**Hand-over after the visit: remote-controlled tracked lawn mower**

The customer is a specialist maker selling through dealers to contractors who mow road banks, orchards and dam faces. Their crews now walk behind machines on ground where a slip puts them near the blade. They want a tracked rotary mower steered by radio from a safe place. Volume is 1,000 a year.

What it must do:
- Cut 550 mm wide, at any height from 30 to 130 mm, set from the transmitter.
- Travel at 2.5 km/h or more, work on banks up to 30 degrees, and hold still there when stopped.
- Work a six-hour day far from mains power, with no more than 15 kg of supplies carried to it, in wet grass, dust and mud, and light its own way at dusk.
- Pass over 75 mm stones between the tracks with the cutter raised.
- Press on soft turf with no more than 12 kPa, taken over the tracks' ground area.
- Keep the blade tip under 96.5 m/s, and keep stones in.
- Shut down travel and blade drive on loss of radio or at a stop button on the machine. Nothing may restart by itself.

Limits: 190 kg, and 1.1 m long, 1.1 m wide and 0.65 m high, for small trailers and low branches.

It must work with the handheld 2.4 GHz transmitter they already sell. Its six-channel receiver measures 46 x 26 x 15 mm, runs on 5 V and gives pulses of 1 to 2 ms. Dealers stock 24 V chargers and lamps, so the electrics are 24 V. Dealers service with ordinary hand tools.

The maker has the usual shop for this trade: machining, welding, sheet work, painting and assembly. Foundries, forges, moulders of plastic and rubber, platers, heat treaters and electronics assemblers are within reach.

The designer's answer:

**1. What the bank asks of the tracks**
The mass budget is 150 kg. Adding up the pieces gives an estimate nearer 168 kg, so I size for 168 kg, or 1,650 N.
- Climbing 30 degrees: 1,650 x sin 30 plus a tenth of the normal load for rolling is about 970 N. At a sprocket radius of 95.5 mm that is 46 N m for each track.
- Turning on the spot: 0.6 x 1,650 N x 0.61 m / 4, over a gauge of 0.806 m, is 187 N or 18 N m for each track.
- Both together on the bank: about 62 N m.

**2. Petrol for the blade, electricity for the tracks**
A 224 cm3 engine gives 14 N m at 2,800 rpm, or 4.1 kW. An all-battery machine at half that power needs 12 kWh for six hours. At 0.15 kWh/kg that is 82 kg of cells in place of 34 kg of engine, alternator, belt drive and batteries, so about 216 kg in all. It misses the mass limit. I keep the engine for the blade and let it charge two 12 V, 20 Ah batteries through a 28 V, 40 A alternator.

**3. The engine rides on the deck**
A fixed engine could drive a moving deck by belt. With pulleys some 230 mm apart, 100 mm of height change would tilt the belt 23 degrees, and it would jump off. So the blade sits on the crankshaft and the whole unit rises. The price is about 47 kg to lift.

**4. Sprockets above the deck**
With its brake, a drive motor reaches 122 mm in from the side plate's outer face. At axle height it would stand in the 550 mm cut. I raise the sprocket to 296 mm and use a gearbox with a 45 mm offset. The motor's underside is then at 291 mm, 44 mm over the deck plate at its highest. Three 144 mm wheels a side carry the ground run of a 150 mm track with 32 links of 60 mm. The end axles slide 35 mm to tension it.

**5. Motor, gear and brake**
- Motor: 500 W at 3,000 rpm is 1.6 N m. Through 35:1 at 90 % it gives 50 N m rated, and 82 N m at the 40 A limit.
- Speed: 86 rpm x 600 mm is 3.1 km/h.
- Brake: 2.5 N m x 35 is 88 N m, against 39 N m to stand on the bank.
- Bearings: drive pull and preload put up to 1,650 N on the sprocket. The outer 6205 bearing then sees 1,650 x 90.5 / 52 = 2.9 kN.

**6. A frame that takes an overhung sprocket**
The sprocket runs 103 mm outside the plate, so its pull bends the plate with 170 N m. A 6 mm doubler behind the 4 mm plate runs from the side rail to the bulkhead, and a gusset leads the moment into the rail. Tubular outriggers carry each track beam.

**7. Lifting level**
Four bell cranks with 130 mm arms carry the deck. A cross tube joins the front pair, and tie rods keep the rear pair parallel. The actuators' load peaks at the lowest cut: 461 N x 0.13 m x cos 39 is 47 N m, and the actuators act there on only 41 mm, so they push 1,150 N together. Each is rated 1,500 N, and its screw is self-locking. One actuator would manage, but would send half its effort through the cross tube and leave little for a deck packed with wet grass. The rod pins sit in 5 mm slots, so one actuator may lag.

**8. Blade and enclosure**
The 4 mm blade is 42CrMo4, hardened to 44 HRC. Its corners sweep 550 mm, at 293 rad/s x 0.275 m = 81 m/s. Its middle is cranked up 20 mm, which keeps the centre bolt's head 8.6 mm above the cutting plane. Two M5 screws shear on a strike. The 3 mm deck leaves 7 mm beside the blade. A steel baffle closes the rear, and rubber skirts hang 7 mm below the cutting plane.

**9. Current and stopping**
Two controllers limited to 40 A, plus the relay board, draw at most 86 A through a 100 A fuse and isolator. A 100 A contactor switches the controllers alone. Loss of radio opens the contactor, which closes the brakes, grounds the ignition and lets a spring-applied brake close on the engine's flywheel. The stop button does the same. The drives stay dead and the ignition grounded until the transmitter's engine switch has been turned off and on. Steel wings guard the stop button and the isolator key. Looms cross the bulkhead in sealing grommets, and the deck's four leads hang in a slack loop that ends in one plug. The ignition's lead is a pair, whose second core holds the flywheel brake off. If that core breaks, the brake closes and grounds the ignition itself.

**10. How it is made at 1,000 a year**
- Plates, deck, hood, lid and bulkhead: laser-cut S235, bent where needed. No press tools, and changes stay easy.
- Rails and outriggers: sawn tube, vented or drained for coating.
- Wheels in ductile iron and sprockets in cast steel: sand cast with 2 degrees of draft, machined only at bores, keyways, hub ends and wheel rims.
- Axles, pins, blade boss and pulleys: turned, keyways broached, zinc plated.
- Skirts: cut from rubber belting on a steel-rule die.
- Bought: engine, alternator, belt, gear motors, actuators, tracks, bearings, batteries, controllers, lamps, switches and connectors.

**11. Assembly and service**
1. Weld and coat the frame, deck and hood.
2. Fit wheels, tensioners, gear motors and sprockets.
3. Fit the control panel and the lift, then hang the deck and pin the actuators.
4. Build engine, alternator and belt on their riser at the bench, lower it in and plug it in.
5. From below, fit hatch, boss and blade.
6. Work the tracks over the slack wheels and tension them.
7. Fit batteries, lid and hood.

The belt is tightened from above, under the alternator cover. Changing it means taking off blade, boss and hatch. The hood rests on four pins while its screws go in.

**12. Check against the brief**
- Cut 550 mm: met. Height: met, 20 to 150 mm. This uses 75 of the 76 mm stroke, so the end stops need checking on the first build. There is no height sensor, so the operator sets the cut by eye.
- Speed: met, 3.1 km/h.
- 30 degree bank: missed, because it can tip. Holding is met by the brakes, 88 against 39 N m. Climbing isn't shown: 46 of 50 N m rated is too close on an estimated mass and rolling drag. Either both are measured and leave room, or the gear must go to about 42:1, which gives 60 N m at 2.6 km/h, with the controllers' limit cut to about 33 A so that the peak on the frame stays at 82 N m. Turning there takes 62 N m, which the motors give only for short spells. Grip and engine lubrication are to be tested. Rearward tipping is estimated at 38 degrees, a thin margin, so steep banks are better mown across. The rear idlers must move back, on a longer track, until brakes closing in reverse downhill can't tip it; how far is to be worked out, and turning will take more torque. The sprocket's place has to be worked out with it: idlers 80 mm further back would cut its wrap from 87 to 70 degrees, which is under two teeth.
- Six-hour day: to be tested. Petrol at half power is about 12 kWh x 0.4 kg/kWh = 5 kg, and 10 kg at full power, so the limit of 15 kg of supplies is met. Level work stays within the alternator's 40 A. A long 30 degree climb takes about 45 A and draws on the batteries.
- Lighting: two 18 W lamps fitted; reach to be tested.
- Clearance: met, 94 mm under the side plates on hard ground. On soft turf the 13.5 mm lugs can sink in fully, and feet at 84 mm would leave only about 70 mm. So the feet end at 94 mm, the outriggers sit 10 mm above the axles' height, and notches open below let a socket at the road wheels' inner bolts: 94 - 13.5 = 80.5 mm, to be measured on soft turf at full weight.
- Ground pressure: met, 1,650 N / (2 x 0.61 x 0.15 m2) = 9 kPa.
- Tip speed: 81 m/s at 2,800 rpm, but the governor's top speed without load isn't shown. The limit of 96.5 m/s falls at 3,350 rpm, so the governor must be set and sealed below that. Stone throwing: to be tested.
- Stopping: met for travel and blade drive. With a lock on the drives alone, a still-turning engine could fire again after a short radio gap, so the relay board keeps the ignition grounded, too, until the engine switch has been turned off and on; short gaps are to be tried on the first build. Without a brake the blade would run down for some seconds. The flywheel brake gives 5 N m, and blade, flywheel and pulleys have about 0.05 kg m2: 0.05 x 293 / 5 = 2.9 s. The stopping time is to be measured.
- Mass: met on the estimate of 168 kg; to be weighed.
- Size: met, 974 x 956 x 558 mm over lamps, guards and tracks.
- Receiver and 24 V: met. The panel holds the 46 x 26 x 15 mm receiver, the relay board feeds it 5 V, the controllers take its pulses, and charging socket and lamps are 24 V.
- Hand tools: met, with the long belt change noted.
- Volume: the processes suit 1,000 a year.

Other trade-offs: at full output the alternator may take about half the engine's power from the blade. The tracks reach 203 mm beyond the cut on each side, so the machine cannot trim along a wall. The frame round the drives is estimated at up to 185 MPa at peak torque, still to be measured. That is under the 235 MPa yield of S235, but the welds' fatigue life under repeated peaks must be worked out before release.

**13. A tail that tips**
The model below still lacks the longer track, the rear idlers' new place and a sprocket's place to suit it, named in section 12. All three must be in before the first trials, and so before any machine is released.

design.py (build123d, millimetres) builds the pieces and their assembly, and ends with product, the parts list, where each made piece names the folder of its shop programs. Its other words: bodies: what moves as one, the first standing still; joins: how the copies of a body hold; joints: a tree, each at 0 in the pose drawn; loops: pins that close a linkage; couples: gears, screws, belts and cables; rolls: how it runs on the floor; cables: drawn only; order: each copy with the way it comes from, and how far; show: about six seconds of the product at work; along: threaded on before the wire is fixed; yearly: how many are made in a year; spec: the ratings, loads, sizes and flows of such a product; drives: what moves each axis; tools: tool points with their payload. Part 1 of 4:

FILE: design.py
"""Radio-controlled tracked mower, 550 mm cut. x: across, to its left; y: from the nose to the rear; z: up."""
import math

from build123d import *


SIDES = (1, -1)  # left, right
UP = (Align.CENTER, Align.CENTER, Align.MIN)
DOWN = (Align.CENTER, Align.CENTER, Align.MAX)
CLEAR = {3: 3.4, 4: 4.5, 5: 5.5, 6: 6.6, 8: 9, 10: 11, 12: 13}  # clearance holes
PITCH = {3: 0.5, 4: 0.7, 5: 0.8, 6: 1, 8: 1.25, 10: 1.5, 12: 1.75}


def polar(radius, angle, centre=(0, 0)):
    return (centre[0] + radius * math.cos(math.radians(angle)), centre[1] + radius * math.sin(math.radians(angle)))


# ---- Body
HALF, PLATE = 300, 4  # to the side plates' outer faces; their thickness
INNER = HALF - PLATE
COVER_HALF, COVER_T = INNER - 1, 1.5  # the hood and the lid's front lip lie between the side plates
TOP, SILL = 558, 264
NOSE_LOW, NOSE_TOP, NOSE_RETURN = 287, 424, 35
HOOD_END, HOOD_R, HOOD_FLAT, HOOD_LIP = 387, 840, 14, 14
HOOD_CHORD = math.hypot(HOOD_END, TOP - NOSE_TOP)
HOOD_START = 90 + math.degrees(math.atan2(TOP - NOSE_TOP, HOOD_END) + math.asin(HOOD_CHORD / 2 / HOOD_R))
HOOD_CENTRE = polar(-HOOD_R, HOOD_START, (0, NOSE_TOP))
HOOD_ARC = 2 * HOOD_R * math.asin(HOOD_CHORD / 2 / HOOD_R)


def hood_angle(run):
    return HOOD_START - math.degrees(run / HOOD_R)


def on_hood(run, depth=0):
    """The point (y, z) that lies so far along the hood from the nose, and so deep under it."""
    return polar(HOOD_R - depth, hood_angle(run), HOOD_CENTRE)


HOOD_FLANGE_W, HOOD_FLANGE_T, HOOD_SCREW_IN = 28, 3, 15
HOOD_SCREWS = [(HOOD_SCREW_IN, 310), (HOOD_SCREW_IN, 392), *(on_hood(run, HOOD_SCREW_IN) for run in (70, 222, 377))]
HOOD_RESTS, REST_D, REST_L, REST_NOTCH = [on_hood(run, HOOD_FLANGE_W - 2) for run in (40, 355)], 6, 10, 7  # the hood hangs on four pins while its screws go in
VENT_R = 4
MIDDLE_VENTS = [[(-w, run), (w, run), (w, run + 40), (-w, run + 40)] for w, run in ((35, 27), (45, 117), (56, 207))]  # (x, run)
SIDE_VENTS = [[(83, 26), (171, 80), (171, 119), (83, 76)], [(94, 124), (202, 176), (202, 226), (94, 170)], [(104, 211), (251, 286), (251, 354), (104, 257)]]
VENTS = MIDDLE_VENTS + [[(s * x, run) for x, run in vent][::s] for s in SIDES for vent in SIDE_VENTS]
MESH_T, MESH_LONG, MESH_SHORT, MESH_STRAND, MESH_HALF, MESH_RUN = 0.8, 18, 9, 2.2, 268, (16, 370)
LAMP_X, LAMP_Z, LAMP_D, LAMP_OUT, LAMP_DEEP, LAMP_FOOT_Y, LAMP_STUD_L = 153, 356, 80, 14, 42, 20, 10

REAR, REAR_KNEE, REAR_LOW, LID_TOP_END = 910, 488, 310, 820
BULKHEAD_Y, BULKHEAD_T, TRAY_LIP, LID_LIP = 749.5, 2, 76, 26
SLOPE = math.degrees(math.atan2(REAR_KNEE - TOP, REAR - LID_TOP_END))
LID_SEAT = [(BULKHEAD_Y + 1, TOP - COVER_T), (LID_TOP_END + COVER_T * math.tan(math.radians(SLOPE / 2)), TOP - COVER_T),
            (REAR - COVER_T, REAR_KNEE - COVER_T * math.tan(math.radians(45 + SLOPE / 2))), (REAR - COVER_T, REAR_LOW)]  # the lid laps over the side plates' edges
LID_SCREWS_X, LID_FRONT_Z, LID_REAR_Z = (-260, 0, 260), TOP - 16, REAR_LOW + TRAY_LIP - 10
DRAIN_AT, DRAIN_D = (250, 790), 8
GROMMET_X, GROMMET_Z, GROMMET_HOLE = 250, 500, 40
CLINCH = {5: (6.4, 8.7, 2), 6: (8.7, 11, 4)}  # clinch nuts: hole, body, height
LOOM_D, LEAD_D, LEAD_PITCH = 14, 6, 7  # a motor's loom; a core of 10 mm2 or a sheathed pair
WALL_WAYS = [(0, -8, LOOM_D), (8.5, 5, LEAD_D), (-8.5, 5, LEAD_D), (0, 11, 5)]  # across, up, diameter: each lead fills its own hole
DECK_GROMMET_AT, DECK_GROMMET_HOLE, DECK_WAYS = (-262, 450), 30, [(0, k * LEAD_PITCH, LEAD_D) for k in (-1, 0, 1)]
EYE_HOLE, EYE_BORE = 20, 15
LEG_FRONT = 207  # the side plate's leg, behind the track
LEG_FOOT = [(582, 130), (560, 94), (256, 94), (244, 130), (LEG_FRONT, 130)]  # it lets a spanner at the inner tension nuts
SIDE_TAIL = [(868, REAR_LOW), (836, 282), (806, 200)]  # its lower edge at the rear
WINDOW_SILL, WINDOW_FRAME = 320, 37
EARTH_SCREW, TIE_HOLE, TIE_HOLE_D, RAIL_VENT = (335, 349), (82, 286), 16, (458, 546)
MIDDLE_WINDOW = [(374, 436), (374, 504), (404, 519), (409, 530), (500, 530), (553, 430), (516, 383)]
MIDDLE_WINDOW_ARCH = (450, 419)
LOW_WINDOW = [(381, WINDOW_SILL), (378, 387), (450, 376), (508, WINDOW_SILL)]
REAR_WINDOW = [(724, 526), (611, 526), (586, 506), (605, 462), (708, 418), (734, 430)]
FAN_AT, FILTER_SIZE, FILTER_PITCH, FILTER_HOLE, FILTER_T = (845, 415), 102, 90, 84, 5
FAN_SIZE, FAN_T, FAN_PITCH, FAN_FLANGE, FAN_BORE, FAN_HUB = 92, 25, 82.5, 4, 88.2, 37
SOCKET_AT, SOCKET_HOLE, SOCKET_PITCH, SOCKET_T = (830, 503), 23, 40, 3
FAN_SCREWS, FILTER_SCREWS = ([(FAN_AT[0] + u * pitch / 2, FAN_AT[1] + v * pitch / 2) for u in SIDES for v in SIDES] for pitch in (FAN_PITCH, FILTER_PITCH))
SOCKET_SCREWS = [(SOCKET_AT[0] + k * SOCKET_PITCH / 2, SOCKET_AT[1]) for k in SIDES]
CABLE_EYE_R, CABLE_EYE_OUT, CABLE_EYE_FOOT = 14, 15, 20
PLATE_EYE, HOOD_EYES, HOOD_EYE_IN = (572, 515), (320, 140), 19  # on the side plate; along and under the hood
TOP_RAIL, TUBE_WALL, VENT_D = 25, 2, 5
TOP_RAIL_Y = (HOOD_END + 3, BULKHEAD_Y - 2.5)
RAIL_W, RAIL_H, RAIL_TOP, RAIL_END = 30, 50, 318, 545
RAIL_Z = RAIL_TOP - RAIL_H / 2
CROSS_MEMBERS = [(53, RAIL_Z), (782, 240)]
RAIL_START = CROSS_MEMBERS[0][0] + RAIL_W / 2
DOUBLER_T, DOUBLER_TOP, DOUBLER_CORNER = 6, 412, 40
RAIL_GUSSET_RISE, RAIL_GUSSET_TOE, RAIL_DRAIN = 40, 4, 12

# ---- Running gear
TRACK_X, TRACK_W, TRACK_PITCH, TRACK_LINKS = 403, 150, 60, 32
CARCASS_IN, CARCASS_OUT, TREAD_OUT, CORE_IN, HORN_IN = 5, 8.5, 22, 14, 36  # from the line of the cords
CORE_W, CORE_L, HORN_GAP, POCKET_W, POCKET_OUT = 60, 28, 28, 22, 2.5
LUG_TOP = [(13, -6), (26, -8), (39, -11), (51, -17), (66, -17), (66, -8), (51, -3), (42, 5), (41, 17), (28, 17), (25, 7), (13, 4)]
LUG_FOOT = [(10, -14), (25, -16), (37, -19), (49, -25), (74.5, -26), (74.5, 0), (56, 4), (49, 10), (47, 25), (22, 25), (19, 14), (10, 12)]
LUG_STAGGER, LUG_SIPES, MIDDLE_W, MIDDLE_OUT, TRACK_PHASE = 16, (20, 35, 48, 58), 23, 6, 22
INNER_RIB_W, INNER_RIB_H, INNER_RIB_FROM = 4, 1, 34
WHEEL_D, WHEEL_RIM_W, WHEEL_RIM_T, WHEEL_WEB, WHEEL_HUB_D, WHEEL_HUB_L, WHEEL_BORE = 144, 22, 8, 8, 60, 56, 41
DRAFT = 2
AXLE_Z = WHEEL_D / 2 + CORE_IN + TREAD_OUT
ROAD_WHEEL_Y, REAR_IDLER_Y = 390, 716
SPROCKET_AT, SPROCKET_TEETH = (620, 296), 10
SPROCKET_R = SPROCKET_TEETH * TRACK_PITCH / (2 * math.pi)
SPROCKET_W, SPROCKET_HUB_D, SPROCKET_HUB_L, TOOTH_ROOT_W, TOOTH_TIP_W = 14, 46, 40, 22, 10
SPROCKET_ROOT, SPROCKET_TIP = SPROCKET_R - CORE_IN - 0.1, SPROCKET_R + 1
SPROCKET_WINDOWS, SPROCKET_WINDOW_D, SPROCKET_WINDOW_R = 5, 36, 50


def track_runs(front_y):
    """The cords' line: for each wheel its centre, its radius, and the angles at which the track meets and leaves it."""
    wheels = [((front_y, AXLE_Z), WHEEL_D / 2 + CORE_IN), (SPROCKET_AT, SPROCKET_R), ((REAR_IDLER_Y, AXLE_Z), WHEEL_D / 2 + CORE_IN)]
    leaves = [math.degrees(math.atan2(b[1] - a[1], b[0] - a[0]) + math.acos((ra - rb) / math.dist(a, b))) for (a, ra), (b, rb) in zip(wheels, wheels[1:] + wheels[:1])]
    return [(centre, r, leaves[k] + (leaves[k - 1] - leaves[k]) % 360, leaves[k]) for k, (centre, r) in enumerate(wheels)]


def track_lengths(runs):
    """Wrap and free run after each wheel."""
    return [(r * math.radians(meet - leave), math.dist(polar(r, leave, centre), polar(after[1], leave, after[0]))) for (centre, r, meet, leave), after in zip(runs, runs[1:] + runs[:1])]


FRONT_IDLER_Y = 100  # pushed forward until the track is taut
for _ in range(6):
    FRONT_IDLER_Y += (sum(map(sum, track_lengths(track_runs(FRONT_IDLER_Y)))) - TRACK_LINKS * TRACK_PITCH) / 2
TRACK_RUNS = track_runs(FRONT_IDLER_Y)
WHEELS_Y = (FRONT_IDLER_Y, ROAD_WHEEL_Y, REAR_IDLER_Y)
SPROCKET_TURN = TRACK_RUNS[1][2] - math.degrees((TRACK_PHASE - sum(track_lengths(TRACK_RUNS)[0])) % TRACK_PITCH / SPROCKET_R) + 180 / SPROCKET_TEETH
BEARING_BORE, BEARING_D, BEARING_W, BEARING_RING = 20, 47, 14, 28.6  # 6204
BEARING_SEAT = BEARING_D - 0.02  # N7
BEAM_W, BEAM_T, BEAM_ABOVE, BEAM_BELOW, BEAM_NOSE_R = 80, 4, 42, 36, 31
BEAM_SLOTS, BEAM_WEB, BEAM_WHEEL_SLOT = ((94, 129), (693, 728)), (140, 722), 28  # tension travel; top web, from and to
WHEEL_SET_W = BEAM_W - 2 * BEAM_T - 0.6  # over the spacers: it enters the bent channel freely, and the bolts then draw the legs in
AXLE_L, AXLE_COLLAR, AXLE_THREAD, AXLE_TAPPED = WHEEL_SET_W - 0.6, 25, 12, 21
SPACER_BORE, SPACER_D, SPACER_EDGE, SPACER_LEAD, SPACER_L = BEARING_BORE + 0.2, 28, 0.4, 0.8, (WHEEL_SET_W - WHEEL_HUB_L) / 2
EYE_BOLT_L, EYE_W, EYE_D, EYE_WASHER_T, AXLE_WASHER_T = 130, 14, 25, 10, 2.5  # DIN 444 LB M12
TENSION_OUT = EYE_WASHER_T + EYE_W / 2  # nuts and washers stand clear of the lugs' welds
LUGS_Y, LUG_OUT, LUG_H, THICK = (209, 620), 32, 34, 8
OUTRIGGERS_Y, OUTRIGGER_W, OUTRIGGER_H, OUTRIGGER_WALL, ACCESS_D = (295, 515), 60, 40, 3, 28
OUTRIGGER_Z = AXLE_Z + 10  # like the side plates' feet, it clears a 75 mm stone where the lugs sink in
OUTRIGGER_L = TRACK_X - BEAM_W / 2 - HALF
RIB_Y, RIB_T, RIB_TOP = 232, 6, 317
GUSSET_TOP, GUSSET_DEEP, SNIPE = RIB_TOP, 54, 6  # like the rib, it ends in line with the side rail's top wall

# ---- Gear motors: 24 V, 500 W, 35:1
MOTOR_OFFSET, MOTOR_D, MOTOR_L, MOTOR_SHAFT, BRAKE_D, BRAKE_L = 45, 100, 86, 14, 87, 36.3
MOTOR_AT = (SPROCKET_AT[0], SPROCKET_AT[1] + MOTOR_OFFSET)
PLUG_D, PLUG_L, PLUG_IN = 30, 50, 12
PLUG_AT = (MOTOR_OFFSET + MOTOR_D / 2 - PLUG_IN, 22 - MOTOR_L)
LEAD_PLUG_D, LEAD_PLUG_IN, LEAD_PLUG_OUT = 12, 6, 14  # of lamps and actuators
DRIVE_FLANGE_D, DRIVE_FLANGE_T, DRIVE_PCD, GEARBOX_L, GEAR_RATIO = 140, 12, 120, 56, 35
DRIVE_BOLTS = [polar(DRIVE_PCD / 2, 45 + 90 * k, (0, MOTOR_OFFSET)) for k in range(4)]
DRIVE_SHAFT, DRIVE_KEY = 20, (6, 6, 32, 3.5, 2.8)  # DIN 6885: width, height, length, depth in shaft and in hub
DRIVE_SHOULDER = TRACK_X - SPROCKET_HUB_L / 2 - HALF
DRIVE_END = DRIVE_SHOULDER + SPROCKET_HUB_L - 1
DRIVE_BEARINGS, DRIVE_SEAL = (5, 57), 73
SPROCKET_WASHER, PULLEY_WASHER = (CLEAR[8], 36, 8), (CLEAR[6], 28, 6)  # bore, outside, thickness
DRIVE_KEY_AT, DRIVE_TAPPED, FLANGE_TAPPED = DRIVE_SHOULDER + SPROCKET_HUB_L / 2 - 1, 24, 15

# ---- Deck lift
PIVOTS_Y, PIVOT_Z, PIVOT_D, PIVOT_HEAD, PIVOT_HEAD_T, PIVOT_L = (126, 426), 299, 16, 28, 4, 96
SLEEVE_D, SLEEVE_BORE, SLEEVE_L, BUSH_FLANGE = 26, 18, 37, 1
HUB_D, HUB_L, HUB_SEAT, HUB_SPIGOT, HUB_SPIGOT_L, HUB_PIN_AT, HUB_PIN_D, HUB_PIN_L = 34, 26, 28, 25, 34, 44, 5, 28
SHIM = (PIVOT_D, 22, 1.5)  # DIN 988, two on each pin: either goes under the head or at the hub, to suit a frame 3 wider or narrower
PIVOT_X, HUB_X = HALF + BUSH_FLANGE + SHIM[2], HALF - SLEEVE_L - BUSH_FLANGE - SHIM[2] - 0.5  # under the pin's head; the hub's face, with its end play
PIVOT_PLAY, PIVOT_CROSS_HOLE = 0.1, HUB_X - HUB_PIN_AT - PIVOT_X
CRANK_T, CRANK_EYE_R, CRANK_BOSS_R = 6, 13, 23
CRANK_X = HUB_X - HUB_L - CRANK_T  # its inner face
SLEEVE_HOLE, CRANK_HOLE = SLEEVE_D + 0.3, 8.1
ARM, ARM_ANGLE, TIE_ARM, LEVER, LEVER_ANGLE = 130, 16, 100, 82, 85
JIG_HOLE_AT, JIG_HOLE_D = polar(40, LEVER_ANGLE), 8  # a rod through these holes clocks cranks and levers while they are welded
CROSS_TUBE_D, CROSS_TUBE_WALL, CROSS_TUBE_HALF = 30, 2.4, CRANK_X  # it butts against both cranks, and so sets the shaft's length
LINK_PIN, LINK_BUSH, LINK_PLAY, LINK_FLOAT, TIE_W = 15, 17, 0.1, 1.25, 24
LINK_BORE, LINK_HEAD_D, LINK_HEAD_T, LINK_L = 8.4, 22, 2, THICK + BUSH_FLANGE + 2 * LINK_FLOAT
LINK_X = CRANK_X - LINK_FLOAT - BUSH_FLANGE - THICK  # inner face of hangers and tie rods
ACTUATOR_X, ACTUATOR_REAR, ACTUATOR_STROKE, ACTUATOR_HOLE = 266, (378, 342), 76, 6.4
ACTUATOR_FLOAT = 5  # the deck's weight keeps each rod's pin at the end of a slot: one actuator may lag so far, and the deck can ride up
ACTUATOR_SHUT = ACTUATOR_STROKE + 105
CLEVIS_D, CLEVIS_L, CLEVIS_GRIP, CLIP_GROOVE, CLIP_T = 6, 40, 36, 5, 0.7  # for an E-clip DIN 6799
CLEVIS_WASHER = (6.4, 12, 1.6)  # ISO 7089
SPIGOT_D, SPIGOT_L = 26, 6  # locates the actuator's motor and cap
ROD_D, ACTUATOR_TUBE, ACTUATOR_MOTOR, ACTUATOR_GEAR, ACTUATOR_SEAM = 20, 33, 38, (14, 44), 32
FORK_GAP, CHEEK_T, CHEEK_W, CHEEK_EYE_R, CHEEK_BACK, CHEEK_TURN = 20.6, 4, 34, 13, 17, 200
LEVER_X = ACTUATOR_X - FORK_GAP / 2 - THICK  # its inner face, against the hub's shoulder
LEVER_PIN = polar(LEVER, LEVER_ANGLE, (PIVOTS_Y[0], PIVOT_Z))
TIE_PINS = [polar(TIE_ARM, LEVER_ANGLE, (y, PIVOT_Z)) for y in PIVOTS_Y]
ACTUATOR_L = math.dist(LEVER_PIN, ACTUATOR_REAR)
ACTUATOR_ANGLE = math.degrees(math.atan2(LEVER_PIN[1] - ACTUATOR_REAR[1], LEVER_PIN[0] - ACTUATOR_REAR[0]))
HANGER_PINS = [polar(ARM, ARM_ANGLE, (y, PIVOT_Z)) for y in PIVOTS_Y]
HANGER_FOOT, HANGER_TAB, HANGER_TAB_H, TAB_PLAY = 80, 30, 2.5, 0.3  # a tab stands in a slot of the deck

# ---- Deck, blade and generator
DECK_HALF, DECK_T, DECK_Y, DECK_TOP, DECK_H, DECK_LIP = 285, 3, (82, 728), 234, 100, 31
DECK_SIDE_HOLE, DECK_SIDE_HOLE_D = (108, 208), 8
SKIRT_T, SKIRT_H, SKIRT_HALF, SKIRT_FLAPS, SKIRT_SLIT = 4, 100, 280, 6, 2  # the hem hangs 7 under the cutting plane
STRIP_H, STRIP_HALF, SKIRT_SCREWS, SKIRT_PITCH, SKIRT_SCREW_Z = 26, 272, 11, 50, DECK_TOP - 17
SKIRT_CORNER, SKIRT_SLIT_TOP = 10, -STRIP_H / 2 - 6
SKIRT_SCREWS_X = [SKIRT_PITCH * (k - SKIRT_SCREWS // 2) for k in range(SKIRT_SCREWS)]
CUT_RANGE = (20, 150)
BLADE_Y, CUT_HEIGHT, BLADE_HALF, BLADE_T, BLADE_W = 415, 137, 273, 4, 50
EDGE_Y, EDGE_FROM, EDGE_ANGLE, EDGE_LAND, WING_FROM, WING_ROOT, WING_W, WING_ANGLE, WING_R = -32, 165, 30, 0.5, 205, 8, 28, 30, 8
BLADE_RISE, BLADE_SEAT, BLADE_RAMP, BLADE_RAMP_END = 20, 52, 30, 110  # its middle is cranked up, so that the bolt lies above the cutting plane
BAFFLE_R, BAFFLE_NOTCH_H, BAFFLE_NOTCH_ARC = 283, 4, 4  # the notches clear the deck's bends
BAFFLE_ARC = 2 * math.degrees(math.asin((DECK_HALF - DECK_T) / (BAFFLE_R + DECK_T)))  # from side wall to side wall
TAIL_PIPE_AT, TAIL_PIPE_D, TAIL_PIPE_IN, TAIL_PIPE_GAP = (114, -175), 22, 30, 5  # from the blade's axis; it reaches so far into the deck
HATCH_HALF, HATCH_FRONT, HATCH_R, HATCH_LAP, HATCH_T = 90, -76, 275, 20, 2  # the opening under the belt, from the blade's axis
HATCH_BOLTS = [(s * (HATCH_HALF + HATCH_LAP / 2), y) for s in SIDES for y in (-70, 85, 240)]
RISER_HALF, RISER_H, RISER_FOOT, RISER_Y, RISER_BOLT_X, RISER_BOLTS_Y = 138.5, 36, 168, (292, 722), 155, (330, 680)
ENGINE_Z = DECK_TOP + RISER_H
FUEL_CAP_AT = (*polar(142, 20), 212)
ENGINE_BOLTS = [polar(203 / 2, angle) for angle in (30, 150, 270)]  # three on a 203 circle
CRANKSHAFT, CRANKSHAFT_L, CRANK_KEY, SHOULDER_DROP = 25, 80, (8, 7, 63, 4, 3.3), 6
BELT_W, BELT_H, BELT_DATUM_W, BELT_PITCH_H, BELT_CENTRES = 12.7, 10, 11, 2.8, 228.9  # XPA 782
PULLEY_W, ENGINE_PULLEY, ALTERNATOR_PULLEY, GROOVE_DEPTH = 20, 125, 80, 13.8
PULLEY_HUB_D, PULLEY_HUB_L, SET_SCREW_L = 45, 12, 8  # of the engine pulley; its set screw bears on the key
PULLEY_Z = ENGINE_Z - SHOULDER_DROP - PULLEY_W / 2
BOSS_D, BOSS_FLANGE_D, BOSS_FLANGE_T = 42, 80, 10
BOSS_BOLT_R, SHEAR_SCREW = 30, 5  # two soft screws shear when the blade strikes: with the friction about 340 N m, under half of what the crankshaft bears
BLADE_WASHER_D, BLADE_WASHER_T, BLADE_WASHER_BORE, PILOT_D, PILOT_L = 35, 5, 10.5, CRANKSHAFT - 0.05, 10
BLADE_Z = CUT_HEIGHT + BLADE_RISE
BOSS_L = PULLEY_Z - PULLEY_W / 2 - PULLEY_HUB_L - BLADE_Z - BLADE_T
ALTERNATOR_Y, ALTERNATOR_D, ALTERNATOR_H, ALTERNATOR_EAR = BLADE_Y + BELT_CENTRES, 112, 112, 70
ALTERNATOR_EAR_T, SWING_TIGHT, SWING_SLACK = 15, 20, 10  # degrees: 24 of take-up, 12 to put the belt on
ALTERNATOR_SHAFT, ALTERNATOR_KEY = 15, (5, 5, 16, 3, 2.3)
CRANK_KEY_AT, ALTERNATOR_KEY_AT = -SHOULDER_DROP - 2 - CRANK_KEY[2] / 2, 0.5 - SHOULDER_DROP - PULLEY_W / 2
GUARD_TOP, GUARD_Y, GUARD_NOTCH_R, GUARD_SCREWS_Y, GUARD_SCREW_Z = 440, (560, 730), 178, (590, 700), DECK_TOP + RISER_H / 2
THROTTLE_AT, THROTTLE_PITCH = (624, 410), 36
DECK_SOCKET_AT, DECK_SOCKET_PITCH, DECK_SOCKET_H, DECK_PLUG, DECK_PLUG_IN, DECK_PLUG_OUT = (696, 405), 50, 20, (36, 16), 14, 24

# ---- Electrics in the rear box
PANEL_HALF, PANEL_Z, PANEL_T, PANEL_SHOULDER = 240, (325, 500), 6, 28
PANEL_FACE = BULKHEAD_Y + BULKHEAD_T + PANEL_T
PANEL_SCREWS = [(s * x, z) for x, z in ((34, 487), (165, 347)) for s in SIDES]
CONTROLLER_X, CONTROLLER_Z, CONTROLLER_SIZE, CONTROLLER_PITCH = 110, 410, (72, 110, 40), 124
BOARD_Z, BOARD_SIZE, BOARD_T, BOARD_HOLES, STANDOFF_H = 405, (140, 90), 1.6, (130, 80), 14
BOARD_SCREWS = [(u * BOARD_HOLES[0] / 2, v * BOARD_HOLES[1] / 2) for u, v in ((1, 1), (1, -1), (0, -1), (-1, 1), (-1, -1))]
TERMINAL_ROW, TERMINAL_ENTRY = 30, 45  # from the board's middle
TERMINALS = {"left actuator": (56, 1), "left lamp": (46, 1), "lid": (27, 1), "ignition": (-36, 1), "right lamp": (-46, 1), "right actuator": (-56, 1),
             "starter": (52, -1), "contactor": (36, -1), "fan": (-36, -1), "supply": (-52, -1)}  # x, and upper or lower edge
BOARD_Y = BULKHEAD_Y + BULKHEAD_T + STANDOFF_H
RECEIVER_Z, CONTACTOR_AT, SOLENOID_AT, FUSE_AT, UNIT_PITCH, FUSE_PITCH = 478, (212, 436), (212, 364), (-215, 405), 56, 96  # fuses and studs lie beside the batteries, in reach from above
UNIT_SCREWS = [(x, z + k * pitch / 2) for (x, z), pitch in [*(((s * CONTROLLER_X, CONTROLLER_Z), CONTROLLER_PITCH) for s in SIDES), (CONTACTOR_AT, UNIT_PITCH), (SOLENOID_AT, UNIT_PITCH), (FUSE_AT, FUSE_PITCH)] for k in SIDES]
EAR_T, STANDOFF_D = 2.5, 4.2
BATTERY_SIZE, BATTERY_Y, BATTERY_POST = (181, 77, 167), 861, (76, -28)
TRAY_Z = REAR_LOW + BULKHEAD_T
STRAP_W, STRAP_T, STRAP_FOOT, STRAP_FINGER = 30, 2, 28, 28
PAD_T, PAD_SQUEEZED, SIDE_PAD_H = 4, 2.8, 20  # foam takes up the batteries' tolerance
STRAP_H = BATTERY_SIZE[2] + PAD_SQUEEZED
BATTERY_X, STRAP_HALF = BATTERY_SIZE[0] / 2, BATTERY_SIZE[0] + PAD_SQUEEZED
STRAP_BOLT_X = STRAP_HALF + STRAP_T + 16
STOP_AT, STOP_HOLE, ISOLATOR_AT, ISOLATOR_HOLE, SWITCH_X, SWITCH_DOWN, SWITCH_HOLE = (235, 420), 22.3, (-243, 341), 22.3, 235, 78, 12.2
AERIAL_X, AERIAL_D, AERIAL_H = 0, 32, 12
SHIELD_GAP, SHIELD_H, SHIELD_OUT, SHIELD_T, SHIELD_HOLE = 90, 44, 42, 3, 32
SWITCH_AT = polar(SWITCH_DOWN, SLOPE, (LID_TOP_END, TOP))


# ---- Places and sections
def across(x, y, z, way=1, angle=None):
    """A place whose z points along x, or against it; its y points up, or its x at that angle from y toward z."""
    return Plane((x, y, z), (0, way, 0) if angle is None else (0, *polar(1, angle)), (way, 0, 0)).location


def along(x, y, z, way=1):
    """A place whose z points along y, or against it; its y points up."""
    return Plane((x, y, z), (-way, 0, 0), (0, way, 0)).location


def eye_places(side):
    """Cable eyes: one on a side plate, two on the hood's flange; x points inward, z along the cables."""
    spots = [(INNER, PLATE_EYE, 0), *((COVER_HALF - HOOD_FLANGE_T, on_hood(run, HOOD_EYE_IN), hood_angle(run) - 90) for run in HOOD_EYES)]
    return [Plane((side * x, *at), (-side, 0, 0), (0, *polar(1, angle))).location for x, at, angle in spots]


def upright(x, y, z, way=1):
    return Plane((x, y, z), (1, 0, 0), (0, 0, way)).location


def inner_face(side, x, thickness):
    """Where a flat piece starts along x, whose inner face is so far from the middle."""
    return x if side > 0 else -x - thickness


def corner(sketch, point):
    return sketch.vertices().sort_by_distance((*point, 0))[0]


def rounded(points, radius):
    """A polygon with round corners: one radius, or one for each corner."""
    radii = radius if isinstance(radius, (list, tuple)) else [radius] * len(points)
    area = sum(a[0] * b[1] - b[0] * a[1] for a, b in zip(points, points[1:] + points[:1]))
    with BuildSketch() as outline:
        Polygon(*(points if area > 0 else points[::-1]), align=None)
        for point, r in zip(points, radii):
            if r:
                fillet(corner(outline, point), r)
    return outline.sketch


def bent(points, t, r):
    """The section of a bent sheet: the points run along one face, the metal lies to their left, r is the inner radius."""
    ways = [(Vector(b) - Vector(a)).normalized() for a, b in zip(points, points[1:])]
    lefts = [Vector(-w.Y, w.X) for w in ways]
    mitres = [lefts[0], *((a + b) / (1 + a.dot(b)) for a, b in zip(lefts, lefts[1:])), lefts[-1]]
    other = [(p[0] + t * m.X, p[1] + t * m.Y) for p, m in zip(points, mitres)]
    near = [r + t if a.cross(b).Z > 0 else r for a, b in zip(ways, ways[1:])]
    return rounded(list(points) + other[::-1], [0, *near, 0, 0, *(2 * r + t - v for v in near[::-1]), 0])


def tapered(a, ra, b, rb):
    """Two circles and the tangents between them."""
    way = math.degrees(math.atan2(b[1] - a[1], b[0] - a[0]))
    spread = math.degrees(math.acos((ra - rb) / math.dist(a, b)))
    with BuildSketch() as outline:
        with BuildLine():
            ThreePointArc(polar(ra, way + spread, a), polar(-ra, way, a), polar(ra, way - spread, a))
            Line(polar(ra, way - spread, a), polar(rb, way - spread, b))
            ThreePointArc(polar(rb, way - spread, b), polar(rb, way, b), polar(rb, way + spread, b))
            Line(polar(rb, way + spread, b), polar(ra, way + spread, a))
        make_face()
    return outline.sketch


def turned(points):
    """A body of revolution about z, from its half section (radius, z)."""
    with BuildPart() as body:
        with BuildSketch(Plane.XZ):
            add(rounded(points, 0))
        revolve(axis=Axis.Z)
    return body.part


def key_place(shaft, key, z):
    """The floor of a key's pocket in a shaft along z, toward x."""
    return Plane((shaft / 2 - key[3], 0, z), (0, 0, 1), (1, 0, 0)).location


def ring(bore, outside, length):
    with BuildPart() as body:
        Cylinder(outside / 2, length, align=UP)
        Hole(bore / 2)
    return body.part


def keyway(bore, key):
    """The section of a hub's keyway, toward x."""
    with BuildSketch() as way:
        Rectangle(bore / 2 + key[4], key[0], align=(Align.MIN, Align.CENTER))
    return way.sketch


def key_seat(shaft, key, z):
    with BuildPart() as seat:
        with BuildSketch(key_place(shaft, key, z)):
            SlotOverall(key[2], key[0])
        extrude(amount=key[1])
    return seat.part


# ---- Welded frame
def side_plate():
    """What both side plates share; x and y are the product's y and z."""
    with BuildSketch() as front_window:
        start, end = on_hood(40, WINDOW_FRAME), on_hood(310, WINDOW_FRAME)
        with BuildLine():
            ThreePointArc(start, on_hood(175, WINDOW_FRAME), end)
            Polyline(end, (302, 484), (327, 474), (338, WINDOW_SILL), (72, WINDOW_SILL))
            ThreePointArc((72, WINDOW_SILL), (62, 341), (WINDOW_FRAME, 352))
            Polyline((WINDOW_FRAME, 352), (WINDOW_FRAME, 400), start)
        make_face()
        with Locations(EARTH_SCREW):
            Circle(8, mode=Mode.SUBTRACT)
        fillet(front_window.vertices().filter_by(lambda v: abs(v.Y - EARTH_SCREW[1]) > 9 or v.X < 300), 4)
    with BuildSketch() as middle_window:
        with BuildLine():
            Polyline(*MIDDLE_WINDOW)
            ThreePointArc(MIDDLE_WINDOW[-1], MIDDLE_WINDOW_ARCH, MIDDLE_WINDOW[0])
        make_face()
        fillet(middle_window.vertices(), 4)
    with BuildSketch() as low_window:
        with BuildLine():
            Polyline(LOW_WINDOW[3], *LOW_WINDOW[:2])
            ThreePointArc(*LOW_WINDOW[1:])
        make_face()
        fillet(low_window.vertices(), 4)
    with BuildSketch() as outline:
        with BuildLine():
            ThreePointArc((0, NOSE_TOP), on_hood(HOOD_ARC / 2), (HOOD_END, TOP))
            Polyline((HOOD_END, TOP), (LID_SEAT[0][0], TOP), *LID_SEAT, *SIDE_TAIL, *LEG_FOOT, (LEG_FRONT, SILL), (0, SILL), (0, NOSE_TOP))
        make_face()
        for point, r in (((0, SILL), 16), ((0, NOSE_TOP), 3), ((LEG_FRONT, SILL), 50), *((p, 8) for p in LEG_FOOT), *((p, 20) for p in SIDE_TAIL), *((p, 3) for p in LID_SEAT[1:])):
            fillet(corner(outline, point), r)
        add([front_window.sketch, middle_window.sketch, low_window.sketch, rounded(REAR_WINDOW, [4, 20, 20, 6, 6, 12])], mode=Mode.SUBTRACT)
        for places, d in ((HOOD_SCREWS, CLEAR[6]), ([EARTH_SCREW, RAIL_VENT], CLEAR[5]), ([TIE_HOLE], TIE_HOLE_D), ([(y, PIVOT_Z) for y in PIVOTS_Y], SLEEVE_HOLE), ([MOTOR_AT], MOTOR_D + 1),
                          ([(SPROCKET_AT[0] + u, SPROCKET_AT[1] + v) for u, v in DRIVE_BOLTS], CLEAR[8])):
            with Locations(*places):
                Circle(d / 2, mode=Mode.SUBTRACT)
        with Locations((ROAD_WHEEL_Y, AXLE_Z - ACCESS_D / 2)):  # a notch, open below, for a socket on the road wheel's inner bolt
            SlotCenterToCenter(ACCESS_D, ACCESS_D, rotation=90, mode=Mode.SUBTRACT)
    return outline.sketch


def make_left_side_plate():
    with BuildPart() as plate:
        extrude(side_plate(), amount=PLATE, dir=(0, 0, 1))
        for places, d in (([FAN_AT], FILTER_HOLE), ([SOCKET_AT], SOCKET_HOLE), (FILTER_SCREWS + SOCKET_SCREWS, 4)):
            with Locations(*places):
                Hole(d / 2)
    return plate.part


def make_right_side_plate():
    with BuildPart() as plate:
        extrude(side_plate(), amount=PLATE, dir=(0, 0, 1))
        with BuildSketch():
            with Locations(FAN_AT):  # the fan blows out through this grille, and draws its air through the filter
                with PolarLocations(30, 12):
                    SlotOverall(28, 5.5)
            with Locations(*FAN_SCREWS):
                Circle(CLEAR[4] / 2)
        extrude(amount=PLATE, mode=Mode.SUBTRACT)
    return plate.part


def box_tube(w, h, wall, length):
    with BuildPart() as tube:
        with BuildSketch():
            RectangleRounded(w, h, 2 * wall)
            RectangleRounded(w - 2 * wall, h - 2 * wall, wall, mode=Mode.SUBTRACT)
        extrude(amount=length)
    return tube.part


def make_top_rail():
    return box_tube(TOP_RAIL, TOP_RAIL, TUBE_WALL, TOP_RAIL_Y[1] - TOP_RAIL_Y[0])


def make_side_rail():
    with BuildPart() as rail:
        add(box_tube(RAIL_W, RAIL_H, TUBE_WALL, RAIL_END - RAIL_START))
        with Locations(*[across(0, PIVOT_Z - RAIL_Z, y - RAIL_START) for y in PIVOTS_Y]):
            Cylinder(SLEEVE_HOLE / 2, RAIL_W, mode=Mode.SUBTRACT)
        with Locations(across(0, TIE_HOLE[1] - RAIL_Z, TIE_HOLE[0] - RAIL_START)):
            Cylinder(TIE_HOLE_D / 2, RAIL_W, mode=Mode.SUBTRACT)  # a lashing hook passes through plate and rail
    return rail.part


def make_drive_doubler():
    """Backs the side plate round the gear motor, from the side rail to the bulkhead; x and y are the product's y and z"""
    foot = RAIL_TOP - RAIL_H
    with BuildPart() as doubler:
        with BuildSketch():
            add(rounded([(RAIL_END, foot), (BULKHEAD_Y - DOUBLER_CORNER, foot), (BULKHEAD_Y, REAR_LOW + 2 * BULKHEAD_T), (BULKHEAD_Y, DOUBLER_TOP), (RAIL_END, DOUBLER_TOP)], [0, 20, 0, 0, DOUBLER_CORNER]))
            with Locations(MOTOR_AT):
                Circle((MOTOR_D + 1) / 2, mode=Mode.SUBTRACT)
            with Locations(*[(SPROCKET_AT[0] + u, SPROCKET_AT[1] + v) for u, v in DRIVE_BOLTS]):
                Circle(CLEAR[8] / 2, mode=Mode.SUBTRACT)
        extrude(amount=DOUBLER_T, dir=(0, 0, 1))
    return doubler.part


def make_rail_gusset():
    """Closes the side rail's end and leads the gear motor's moment from the doubler into all its walls; the cut corner drains the rail. Origin: on the doubler, at the rail's top"""
    reach = RAIL_W - DOUBLER_T
    with BuildPart() as gusset:
        with BuildSketch():
            add(rounded([(0, -RAIL_H), (reach - RAIL_DRAIN, -RAIL_H), (reach, RAIL_DRAIN - RAIL_H), (reach, 0), (RAIL_GUSSET_TOE, RAIL_GUSSET_RISE), (0, RAIL_GUSSET_RISE)], [0, 2, 2, 4, 2, 0]))
        extrude(amount=PLATE / 2, both=True)
    return gusset.part


def make_cross_member():
    with BuildPart() as member:
        add(box_tube(RAIL_W, RAIL_H, TUBE_WALL, 2 * INNER))
        with Locations(along(0, -RAIL_H / 2, INNER)):
            Cylinder(VENT_D / 2, 3 * TUBE_WALL, mode=Mode.SUBTRACT)  # vent
    return member.part


def make_outrigger():
    with BuildPart() as outrigger:
        add(box_tube(OUTRIGGER_W, OUTRIGGER_H, OUTRIGGER_WALL, OUTRIGGER_L))
        with Locations(along(0, -OUTRIGGER_H / 2, OUTRIGGER_L / 2)):
            Cylinder(VENT_D / 2, 3 * OUTRIGGER_WALL, mode=Mode.SUBTRACT)  # vent
    return outrigger.part


def make_bulkhead():
    """The bay's rear wall, bent on into the battery tray. Origin: the foot of its front face."""
    depth = REAR - COVER_T - BULKHEAD_Y
    with BuildPart() as bulkhead:
        with BuildSketch(Plane.YZ):
            add(bent([(0, TOP - 4 - REAR_LOW), (0, 0), (depth, 0), (depth, TRAY_LIP)], BULKHEAD_T, BULKHEAD_T))
        extrude(amount=INNER, both=True)
        for places, d in (([(x, LID_FRONT_Z) for x in LID_SCREWS_X], CLINCH[5][0]), (PANEL_SCREWS, CLEAR[5]), ([(s * GROMMET_X, GROMMET_Z) for s in SIDES], GROMMET_HOLE), ([DECK_GROMMET_AT], DECK_GROMMET_HOLE)):
            with Locations(*[along(x, 0, z - REAR_LOW) for x, z in places]):
                Cylinder(d / 2, 4 * BULKHEAD_T, mode=Mode.SUBTRACT)
        with Locations(*[along(x, depth, LID_REAR_Z - REAR_LOW) for x in LID_SCREWS_X]):
            Cylinder(CLINCH[5][0] / 2, 4 * BULKHEAD_T, mode=Mode.SUBTRACT)
        with Locations(along(ISOLATOR_AT[0], depth, ISOLATOR_AT[1] - REAR_LOW)):
            Cylinder(ISOLATOR_HOLE / 2, 4 * BULKHEAD_T, mode=Mode.SUBTRACT)
        for (x, y), d in (((STRAP_BOLT_X, BATTERY_Y), CLEAR[6]), (DRAIN_AT, DRAIN_D)):
            with Locations(*[(s * x, y - BULKHEAD_Y, 0) for s in SIDES]):
                Cylinder(d / 2, 4 * BULKHEAD_T, mode=Mode.SUBTRACT)
    return bulkhead.part


def make_track_beam():
    """A channel, open below. Origin: in its middle plane, at the height of the axles, under the nose."""
    bend = BEAM_ABOVE - 2 * BEAM_T
    front, rear = BEAM_SLOTS[0][0], BEAM_SLOTS[1][1]
    with BuildPart() as beam:
        with BuildSketch(Plane.XZ.offset(-BEAM_WEB[1])):
            add(bent([(BEAM_W / 2, 0), (BEAM_W / 2, BEAM_ABOVE), (-BEAM_W / 2, BEAM_ABOVE), (-BEAM_W / 2, 0)], BEAM_T, BEAM_T))
        extrude(amount=BEAM_WEB[1] - BEAM_WEB[0])
        with BuildSketch(*[Plane.YZ.offset(inner_face(s, BEAM_W / 2 - BEAM_T, BEAM_T)) for s in SIDES]):
            with BuildLine():
                ThreePointArc((front, BEAM_NOSE_R), (front - BEAM_NOSE_R, 0), (front, -BEAM_NOSE_R))
                Polyline((front, -BEAM_NOSE_R), (BEAM_WEB[0], -BEAM_BELOW), (BEAM_SLOTS[1][0], -BEAM_BELOW), (rear, -BEAM_NOSE_R))
                ThreePointArc((rear, -BEAM_NOSE_R), (rear + BEAM_NOSE_R, 0), (rear, BEAM_NOSE_R))
                Polyline((rear, BEAM_NOSE_R), (BEAM_WEB[1], BEAM_NOSE_R), (BEAM_WEB[1], bend), (BEAM_WEB[0], bend), (BEAM_WEB[0], BEAM_NOSE_R), (front, BEAM_NOSE_R))
            make_face()
        extrude(amount=BEAM_T)
        with BuildSketch(Plane.YZ):
            for a, b in BEAM_SLOTS:
                with Locations(((a + b) / 2, 0)):
                    SlotCenterToCenter(b - a, CLEAR[12])
            with Locations((ROAD_WHEEL_Y, 0)):
                Circle(CLEAR[12] / 2)
        extrude(amount=BEAM_W, both=True, mode=Mode.SUBTRACT)
        with BuildSketch(Plane.XY.offset(bend)):  # the wheels rise through the web
            for a, b in (*BEAM_SLOTS, (ROAD_WHEEL_Y, ROAD_WHEEL_Y)):
                with Locations((0, (a + b) / 2)):
                    RectangleRounded(BEAM_WHEEL_SLOT, b - a + WHEEL_D - 12, 3)
        extrude(amount=2 * BEAM_T, mode=Mode.SUBTRACT)
    return beam.part


def make_rib():
    """From the side plate, under the track, onto the beam. Origin: on the side plate, at the height of the beam's top."""
    top = RIB_TOP - AXLE_Z - BEAM_ABOVE
    with BuildPart() as rib:
        with BuildSketch():
            add(rounded([(0, -16), (OUTRIGGER_L, -16), (OUTRIGGER_L, 0), (OUTRIGGER_L + 20, 0), (OUTRIGGER_L + 20, 7), (14, 72), (9, top), (0, top)], [0, 0, 0, 0, 3, 20, 5, 0]))
        extrude(amount=RIB_T)
    return rib.part


def make_gusset():
    """Stands on the rear outrigger and leads the track's load up to the side rail. Origin: on the side plate, at its foot"""
    foot = OUTRIGGER_Z + OUTRIGGER_H / 2
    with BuildPart() as gusset:
        with BuildSketch():
            add(rounded([(0, SNIPE), (SNIPE, 0), (OUTRIGGER_L - SNIPE, 0), (OUTRIGGER_L, SNIPE), (OUTRIGGER_L, 24), (GUSSET_DEEP, RAIL_TOP - RAIL_H - foot), (14, GUSSET_TOP - foot), (0, GUSSET_TOP - foot)], [0, 0, 0, 0, 0, 20, 10, 0]))
        extrude(amount=RIB_T)
    return gusset.part


def make_cable_eye():
    """The leads pass through its grommet, with a tie on each side. Origin: the middle of its foot"""
    with BuildPart() as eye:
        with BuildSketch():
            Rectangle(CABLE_EYE_OUT, CABLE_EYE_FOOT, align=(Align.MIN, Align.CENTER))
            with Locations((CABLE_EYE_OUT, 0)):
                Circle(CABLE_EYE_R)
                Circle(EYE_HOLE / 2, mode=Mode.SUBTRACT)
        extrude(amount=-COVER_T)
    return eye.part


def make_tension_lug():
    with BuildPart() as lug:
        with BuildSketch():
            add(rounded([(0, -LUG_H / 2), (LUG_OUT, -LUG_H / 2), (LUG_OUT, LUG_H / 2), (0, LUG_H / 2)], [0, 5, 5, 0]))
        extrude(amount=THICK / 2, both=True)
        with Locations((TENSION_OUT, 0)):
            Cylinder(CLEAR[12] / 2, THICK, mode=Mode.SUBTRACT)
    return lug.part


def make_pivot_sleeve():
    with BuildPart() as sleeve:
        Cylinder(SLEEVE_D / 2, SLEEVE_L, align=UP)
        Hole(SLEEVE_BORE / 2)
        chamfer(sleeve.edges().filter_by(GeomType.CIRCLE), 0.5)
    return sleeve.part


def make_actuator_lug():
    """Stands on the side rail. Origin: its hole."""
    foot, top = RAIL_TOP - ACTUATOR_REAR[1], CHEEK_W / 2 + 3
    with BuildPart() as lug:
        with BuildSketch():
            add(rounded([(-10, foot), (28, foot), (28, top), (-10, top)], [0, 0, 3, 16]))
            Circle(ACTUATOR_HOLE / 2, mode=Mode.SUBTRACT)
        extrude(amount=THICK)
    return lug.part


def bent_cheek():
    """Welded to a lever or lug, it makes the fork for an actuator's eye. Origin: on the pin, at the face it stands on."""
    root = CHEEK_BACK - CHEEK_T - 2
    with BuildPart() as cheek:
        with BuildSketch(Plane.XZ):
            add(bent([(CHEEK_BACK + CHEEK_T, 0), (CHEEK_BACK + CHEEK_T, FORK_GAP + CHEEK_T), (root, FORK_GAP + CHEEK_T)], CHEEK_T, CHEEK_T))
        extrude(amount=CHEEK_W / 2, both=True)
        with BuildSketch(Plane.XY.offset(FORK_GAP)):
            with BuildLine():
                ThreePointArc(polar(CHEEK_EYE_R, 115), (-CHEEK_EYE_R, 0), polar(CHEEK_EYE_R, -115))
                Polyline(polar(CHEEK_EYE_R, -115), (root, -CHEEK_W / 2), (root, CHEEK_W / 2), polar(CHEEK_EYE_R, 115))
            make_face()
        extrude(amount=CHEEK_T, dir=(0, 0, 1))
    return cheek.part


def make_fork_cheek():
    """On the push lever, and slotted like it."""
    with BuildPart() as cheek:
        add(bent_cheek())
        with BuildSketch(Plane.XY.offset(FORK_GAP)):
            SlotCenterPoint((-ACTUATOR_FLOAT / 2, 0), (0, 0), ACTUATOR_HOLE)
        extrude(amount=CHEEK_T, mode=Mode.SUBTRACT)
    return cheek.part


def make_lug_cheek():
    """On the actuator lug, with a round hole like it: both carry the rear pin, whether the actuator pushes or is pulled"""
    with BuildPart() as cheek:
        add(bent_cheek())
        Hole(ACTUATOR_HOLE / 2)
    return cheek.part


# ---- Hood and lid
def hood_plane(run):
    """Touches the hood so far from the nose: x across, y along it, z outward."""
    return Plane((0, *on_hood(run)), (1, 0, 0), (0, *polar(1, hood_angle(run))))

def hood_section(depth):
    """One face of the hood, so deep under the outer one: its corners, and the ends of its rolled part."""
    a, b = on_hood(HOOD_FLAT, depth), on_hood(HOOD_ARC - HOOD_FLAT, depth)
    rise = [math.tan(math.radians(hood_angle(run) - 90)) for run in (HOOD_FLAT, HOOD_ARC - HOOD_FLAT)]
    return ([(NOSE_RETURN, NOSE_LOW + depth), (depth, NOSE_LOW + depth), (depth, a[1] - rise[0] * (a[0] - depth)), a],
            [b, (HOOD_END - depth, b[1] + rise[1] * (HOOD_END - depth - b[0])), (HOOD_END - depth, TOP - HOOD_LIP)])


def make_hood():
    with BuildSketch() as section:
        with BuildLine():
            faces = [hood_section(depth) for depth in (0, COVER_T)]
            for depth, (nose, tail) in zip((0, COVER_T), faces):
                Polyline(*nose)
                ThreePointArc(nose[-1], on_hood(HOOD_ARC / 2, depth), tail[0])
                Polyline(*tail)
            Line(faces[0][0][0], faces[1][0][0])
            Line(faces[0][1][-1], faces[1][1][-1])
        make_face()
        for r, (nose, tail) in zip((2 * COVER_T, COVER_T), faces):
            fillet([corner(section, p) for p in (nose[1], nose[2], tail[1])], r)
    with BuildPart() as hood:
        extrude(Plane.YZ * section.sketch, amount=COVER_HALF, both=True)
        for vent in VENTS:
            middle = sum(run for _, run in vent) / len(vent)
            extrude(hood_plane(middle) * rounded([(x, run - middle) for x, run in vent], VENT_R), amount=10, both=True, mode=Mode.SUBTRACT)
        with Locations(*[along(s * LAMP_X, 0, LAMP_Z) for s in SIDES]):
            Cylinder(LAMP_D / 2 + 1, 4 * COVER_T, mode=Mode.SUBTRACT)
        with BuildSketch(Plane.XY.offset(NOSE_LOW)):  # the lamps' studs slide in from behind
            with Locations(*[(s * LAMP_X, NOSE_RETURN) for s in SIDES]):
                SlotCenterToCenter(2 * (NOSE_RETURN - LAMP_FOOT_Y), CLEAR[6], rotation=90)
        extrude(amount=COVER_T, mode=Mode.SUBTRACT)
    return hood.part


def make_hood_flange():
    """Follows the hood's edge from inside, hangs on two pins and carries the clinch nuts for its five screws."""
    outer, inner, end = COVER_T + 0.1, COVER_T + HOOD_FLANGE_W, HOOD_ARC - 16
    knees = [(d, HOOD_CENTRE[1] + math.sqrt((HOOD_R - d) ** 2 - (HOOD_CENTRE[0] - d) ** 2)) for d in (outer, inner)]
    with BuildPart() as flange:
        with BuildSketch() as outline:
            with BuildLine():
                Polyline(knees[0], (outer, NOSE_LOW + 6), (inner, NOSE_LOW + 6), knees[1])
                ThreePointArc(knees[1], on_hood(end / 2, inner), on_hood(end, inner))
                Line(on_hood(end, inner), on_hood(end, outer))
                ThreePointArc(on_hood(end, outer), on_hood(end / 2, outer), knees[0])
            make_face()
            fillet(outline.vertices(), 4)
            with Locations(*HOOD_SCREWS):
                Circle(CLINCH[6][0] / 2, mode=Mode.SUBTRACT)
            with Locations(*[(y, z + REST_D / 2) for y, z in HOOD_RESTS]):
                Rectangle(REST_NOTCH, 3 * REST_D, align=(Align.CENTER, Align.MAX), mode=Mode.SUBTRACT)
        extrude(amount=HOOD_FLANGE_T, dir=(0, 0, 1))
    return flange.part


def on_slope(x):
    return Plane((x, *SWITCH_AT), (1, 0, 0), (0, *polar(1, SLOPE + 90))).location


def make_lid():
    front = BULKHEAD_Y - COVER_T
    with BuildPart() as lid:
        with BuildSketch(Plane.YZ):
            add(bent([(REAR, LID_REAR_Z - 10), (REAR, REAR_KNEE), (LID_TOP_END, TOP), (front, TOP), (front, TOP - LID_LIP)], COVER_T, COVER_T))
        extrude(amount=HALF, both=True)
        with Locations(*[(s * HALF, front, TOP) for s in SIDES]):
            Box(2 * (HALF - COVER_HALF), 4 * COVER_T, 2 * LID_LIP, mode=Mode.SUBTRACT)
        for places, d in (([along(x, y, z) for x in LID_SCREWS_X for y, z in ((front, LID_FRONT_Z), (REAR, LID_REAR_Z))], CLEAR[5]), ([on_slope(SWITCH_X), on_slope(AERIAL_X)], SWITCH_HOLE),
                          ([along(STOP_AT[0], REAR, STOP_AT[1])], STOP_HOLE)):
            with Locations(*places):
                Cylinder(d / 2, 4 * COVER_T, mode=Mode.SUBTRACT)
    return lid.part


def make_switch_guard():
    """Its wings take a blow from behind in place of the stop button or the isolator's key. Origin: in the face it is welded to"""
    half = SHIELD_GAP / 2 + SHIELD_T
    with BuildPart() as guard:
        with BuildSketch(Plane.XZ):
            add(bent([(-half, SHIELD_OUT), (-half, 0), (half, 0), (half, SHIELD_OUT)], SHIELD_T, SHIELD_T))
        extrude(amount=SHIELD_H / 2, both=True)
        fillet(guard.edges().filter_by(Axis.X).group_by(Axis.Z)[-1], 10)
        Hole(SHIELD_HOLE / 2)
    return guard.part


# ---- Wheels and sprockets
def wheel_half(stock=0):
    """Corners (radius, z) of half the wheel, from the hub's end to the side of the rim, and their radii."""
    lean, rim = math.tan(math.radians(DRAFT)), WHEEL_D / 2 - WHEEL_RIM_T
    hub, rim_side = WHEEL_HUB_L / 2 + stock, WHEEL_RIM_W / 2
    return ([(WHEEL_HUB_D / 2 - lean * stock, hub), (WHEEL_HUB_D / 2 + lean * (WHEEL_HUB_L - WHEEL_WEB) / 2, WHEEL_WEB / 2), (rim - 1, WHEEL_WEB / 2), (rim, rim_side)], [0, 5, 4, 1.5])


def make_wheel():
    points, radii = wheel_half()
    end, seat = WHEEL_HUB_L / 2, WHEEL_HUB_L / 2 - BEARING_W
    half = [(WHEEL_BORE / 2, seat), (BEARING_SEAT / 2, seat), (BEARING_SEAT / 2, end - 0.8), (BEARING_SEAT / 2 + 0.8, end), *points, (WHEEL_D / 2, WHEEL_RIM_W / 2)]
    radii = [0, 0, 0, 0, *radii, 0]
    with BuildPart() as wheel:
        with BuildSketch(Plane.XZ):
            add(rounded(half + [(r, -z) for r, z in half[::-1]], radii + radii[::-1]))
        revolve(axis=Axis.Z)
    return wheel.part


def make_axle():
    seat, collar, end = BEARING_BORE / 2, WHEEL_HUB_L / 2 - BEARING_W, AXLE_L / 2
    half = [(AXLE_COLLAR / 2, collar), (seat, collar), (seat, end - 0.8), (seat - 0.8, end), (AXLE_THREAD / 2, end), (AXLE_THREAD / 2, end - AXLE_TAPPED), ((AXLE_THREAD - PITCH[12]) / 2, end - AXLE_TAPPED)]
    return turned(half + [(r, -z) for r, z in half[::-1]])


def make_axle_spacer():
    with BuildPart() as spacer:
        Cylinder(SPACER_D / 2, SPACER_L, align=UP)
        Hole(SPACER_BORE / 2)
        chamfer(spacer.edges().filter_by(GeomType.CIRCLE).group_by(SortBy.RADIUS)[0], SPACER_EDGE)
        chamfer(spacer.edges().filter_by(GeomType.CIRCLE).group_by(SortBy.RADIUS)[-1], SPACER_LEAD)
    return spacer.part


def sprocket_outline(inset):
    """Teeth and root circle, drawn in by so much for the draft."""
    root, tip = SPROCKET_ROOT - inset, SPROCKET_TIP - inset
    foot, top = math.degrees(math.asin((TOOTH_ROOT_W / 2 - inset) / root)), math.degrees((TOOTH_TIP_W / 2 - inset) / tip)
    step = 360 / SPROCKET_TEETH
    with BuildSketch() as outline:
        with BuildLine():
            for k in range(SPROCKET_TEETH):
                Polyline(polar(root, k * step - foot), polar(tip, k * step - top), polar(tip, k * step + top), polar(root, k * step + foot))
                ThreePointArc(polar(root, k * step + foot), polar(root, (k + 0.5) * step), polar(root, (k + 1) * step - foot))
        make_face()
        fillet(outline.vertices(), 3)
    return outline.sketch


def sprocket_casting(stock=0):
    lean, side, end = math.tan(math.radians(DRAFT)), SPROCKET_W / 2, SPROCKET_HUB_L / 2 + stock
    with BuildPart() as casting:
        for way in SIDES:
            loft([sprocket_outline(0), Pos(0, 0, way * side) * sprocket_outline(lean * side)], ruled=True)
        hub = [(SPROCKET_HUB_D / 2 - lean * stock, end), (SPROCKET_HUB_D / 2 + lean * (SPROCKET_HUB_L / 2 - side), side), (SPROCKET_HUB_D / 2 + 6, side)]
        with BuildSketch(Plane.XZ):
            add(rounded([(0, end), *hub, *((r, -z) for r, z in hub[::-1]), (0, -end)], [0, 0, 4, 0, 0, 4, 0, 0]))
        revolve(axis=Axis.Z)
        window = SPROCKET_WINDOW_D / 2
        with PolarLocations(SPROCKET_WINDOW_R, SPROCKET_WINDOWS):
            add(turned([(0, side + 1), (window + lean * (side + 1), side + 1), (window, 0), (window + lean * (side + 1), -side - 1), (0, -side - 1)]), mode=Mode.SUBTRACT)
    return casting.part


def make_sprocket():
    with BuildPart() as sprocket:
        add(sprocket_casting())
        with Locations(*[upright(0, 0, way * SPROCKET_HUB_L / 2, way) for way in SIDES]):
            CounterSinkHole(DRIVE_SHAFT / 2, DRIVE_SHAFT / 2 + 0.5, SPROCKET_HUB_L, 90)
        extrude(keyway(DRIVE_SHAFT, DRIVE_KEY), amount=SPROCKET_HUB_L, both=True, mode=Mode.SUBTRACT)
    return sprocket.part


def make_sprocket_washer():
    return ring(*SPROCKET_WASHER)


# ---- Deck lift
def make_pivot_pin():
    """Origin: under the head; the shank points to -z."""
    r, head = (PIVOT_D - PIVOT_PLAY) / 2, PIVOT_HEAD / 2
    with BuildPart() as pin:
        add(turned([(0, PIVOT_HEAD_T), (head - 1, PIVOT_HEAD_T), (head, PIVOT_HEAD_T - 1), (head, 0), (r, 0), (r, 1 - PIVOT_L), (r - 1, -PIVOT_L), (0, -PIVOT_L)]))
        with Locations(across(0, 0, PIVOT_CROSS_HOLE)):
            Cylinder(HUB_PIN_D / 2, PIVOT_D, mode=Mode.SUBTRACT)
    return pin.part


def make_crank_hub():
    """A shoulder for the lever on one side, and for the crank on the other. Origin: its outer face; the spigot points to -z."""
    bore, seat, spigot, shoulder, end = PIVOT_D / 2, HUB_SEAT / 2, HUB_SPIGOT / 2, LEVER_X - HUB_X, -HUB_L - HUB_SPIGOT_L
    with BuildPart() as hub:
        add(turned([(bore + 0.5, 0), (seat - 0.5, 0), (seat, -0.5), (seat, shoulder), (HUB_D / 2, shoulder), (HUB_D / 2, -HUB_L), (spigot, -HUB_L), (spigot, end + 1), (spigot - 1, end), (bore, end), (bore, -0.5)]))
        with Locations(across(0, 0, -HUB_PIN_AT)):
            Cylinder(HUB_PIN_D / 2, HUB_D, mode=Mode.SUBTRACT)
    return hub.part


def make_bell_crank():
    ends = [polar(ARM, ARM_ANGLE), polar(TIE_ARM, LEVER_ANGLE)]
    with BuildPart() as crank:
        with BuildSketch() as outline:
            add([tapered((0, 0), CRANK_BOSS_R, end, CRANK_EYE_R) for end in ends])
            fillet(corner(outline, polar(CRANK_BOSS_R * 1.5, (ARM_ANGLE + LEVER_ANGLE) / 2)), 12)
            Circle((HUB_SPIGOT + 0.3) / 2, mode=Mode.SUBTRACT)
            with Locations(*ends):
                Circle(CRANK_HOLE / 2, mode=Mode.SUBTRACT)
            with Locations(JIG_HOLE_AT):
                Circle(JIG_HOLE_D / 2, mode=Mode.SUBTRACT)
        extrude(amount=CRANK_T, dir=(0, 0, 1))
    return crank.part


def make_push_lever():
    pin = polar(LEVER, LEVER_ANGLE)
    with BuildPart() as lever:
        with BuildSketch():
            add(tapered((0, 0), CRANK_BOSS_R + 2, pin, CRANK_EYE_R))
            with Locations(Pos(*polar(12, CHEEK_TURN, pin)) * Rot(0, 0, CHEEK_TURN)):
                RectangleRounded(32, CHEEK_W + 8, 7)  # the cheek stands on this
            with Locations(Pos(*polar(-ACTUATOR_FLOAT / 2, CHEEK_TURN, pin)) * Rot(0, 0, CHEEK_TURN)):
                SlotCenterToCenter(ACTUATOR_FLOAT, 2 * CRANK_EYE_R + 2)
                SlotCenterToCenter(ACTUATOR_FLOAT, ACTUATOR_HOLE, mode=Mode.SUBTRACT)
            Circle((HUB_SEAT + 0.3) / 2, mode=Mode.SUBTRACT)
            with Locations(JIG_HOLE_AT):
                Circle(JIG_HOLE_D / 2, mode=Mode.SUBTRACT)
        extrude(amount=THICK, dir=(0, 0, 1))
    return lever.part
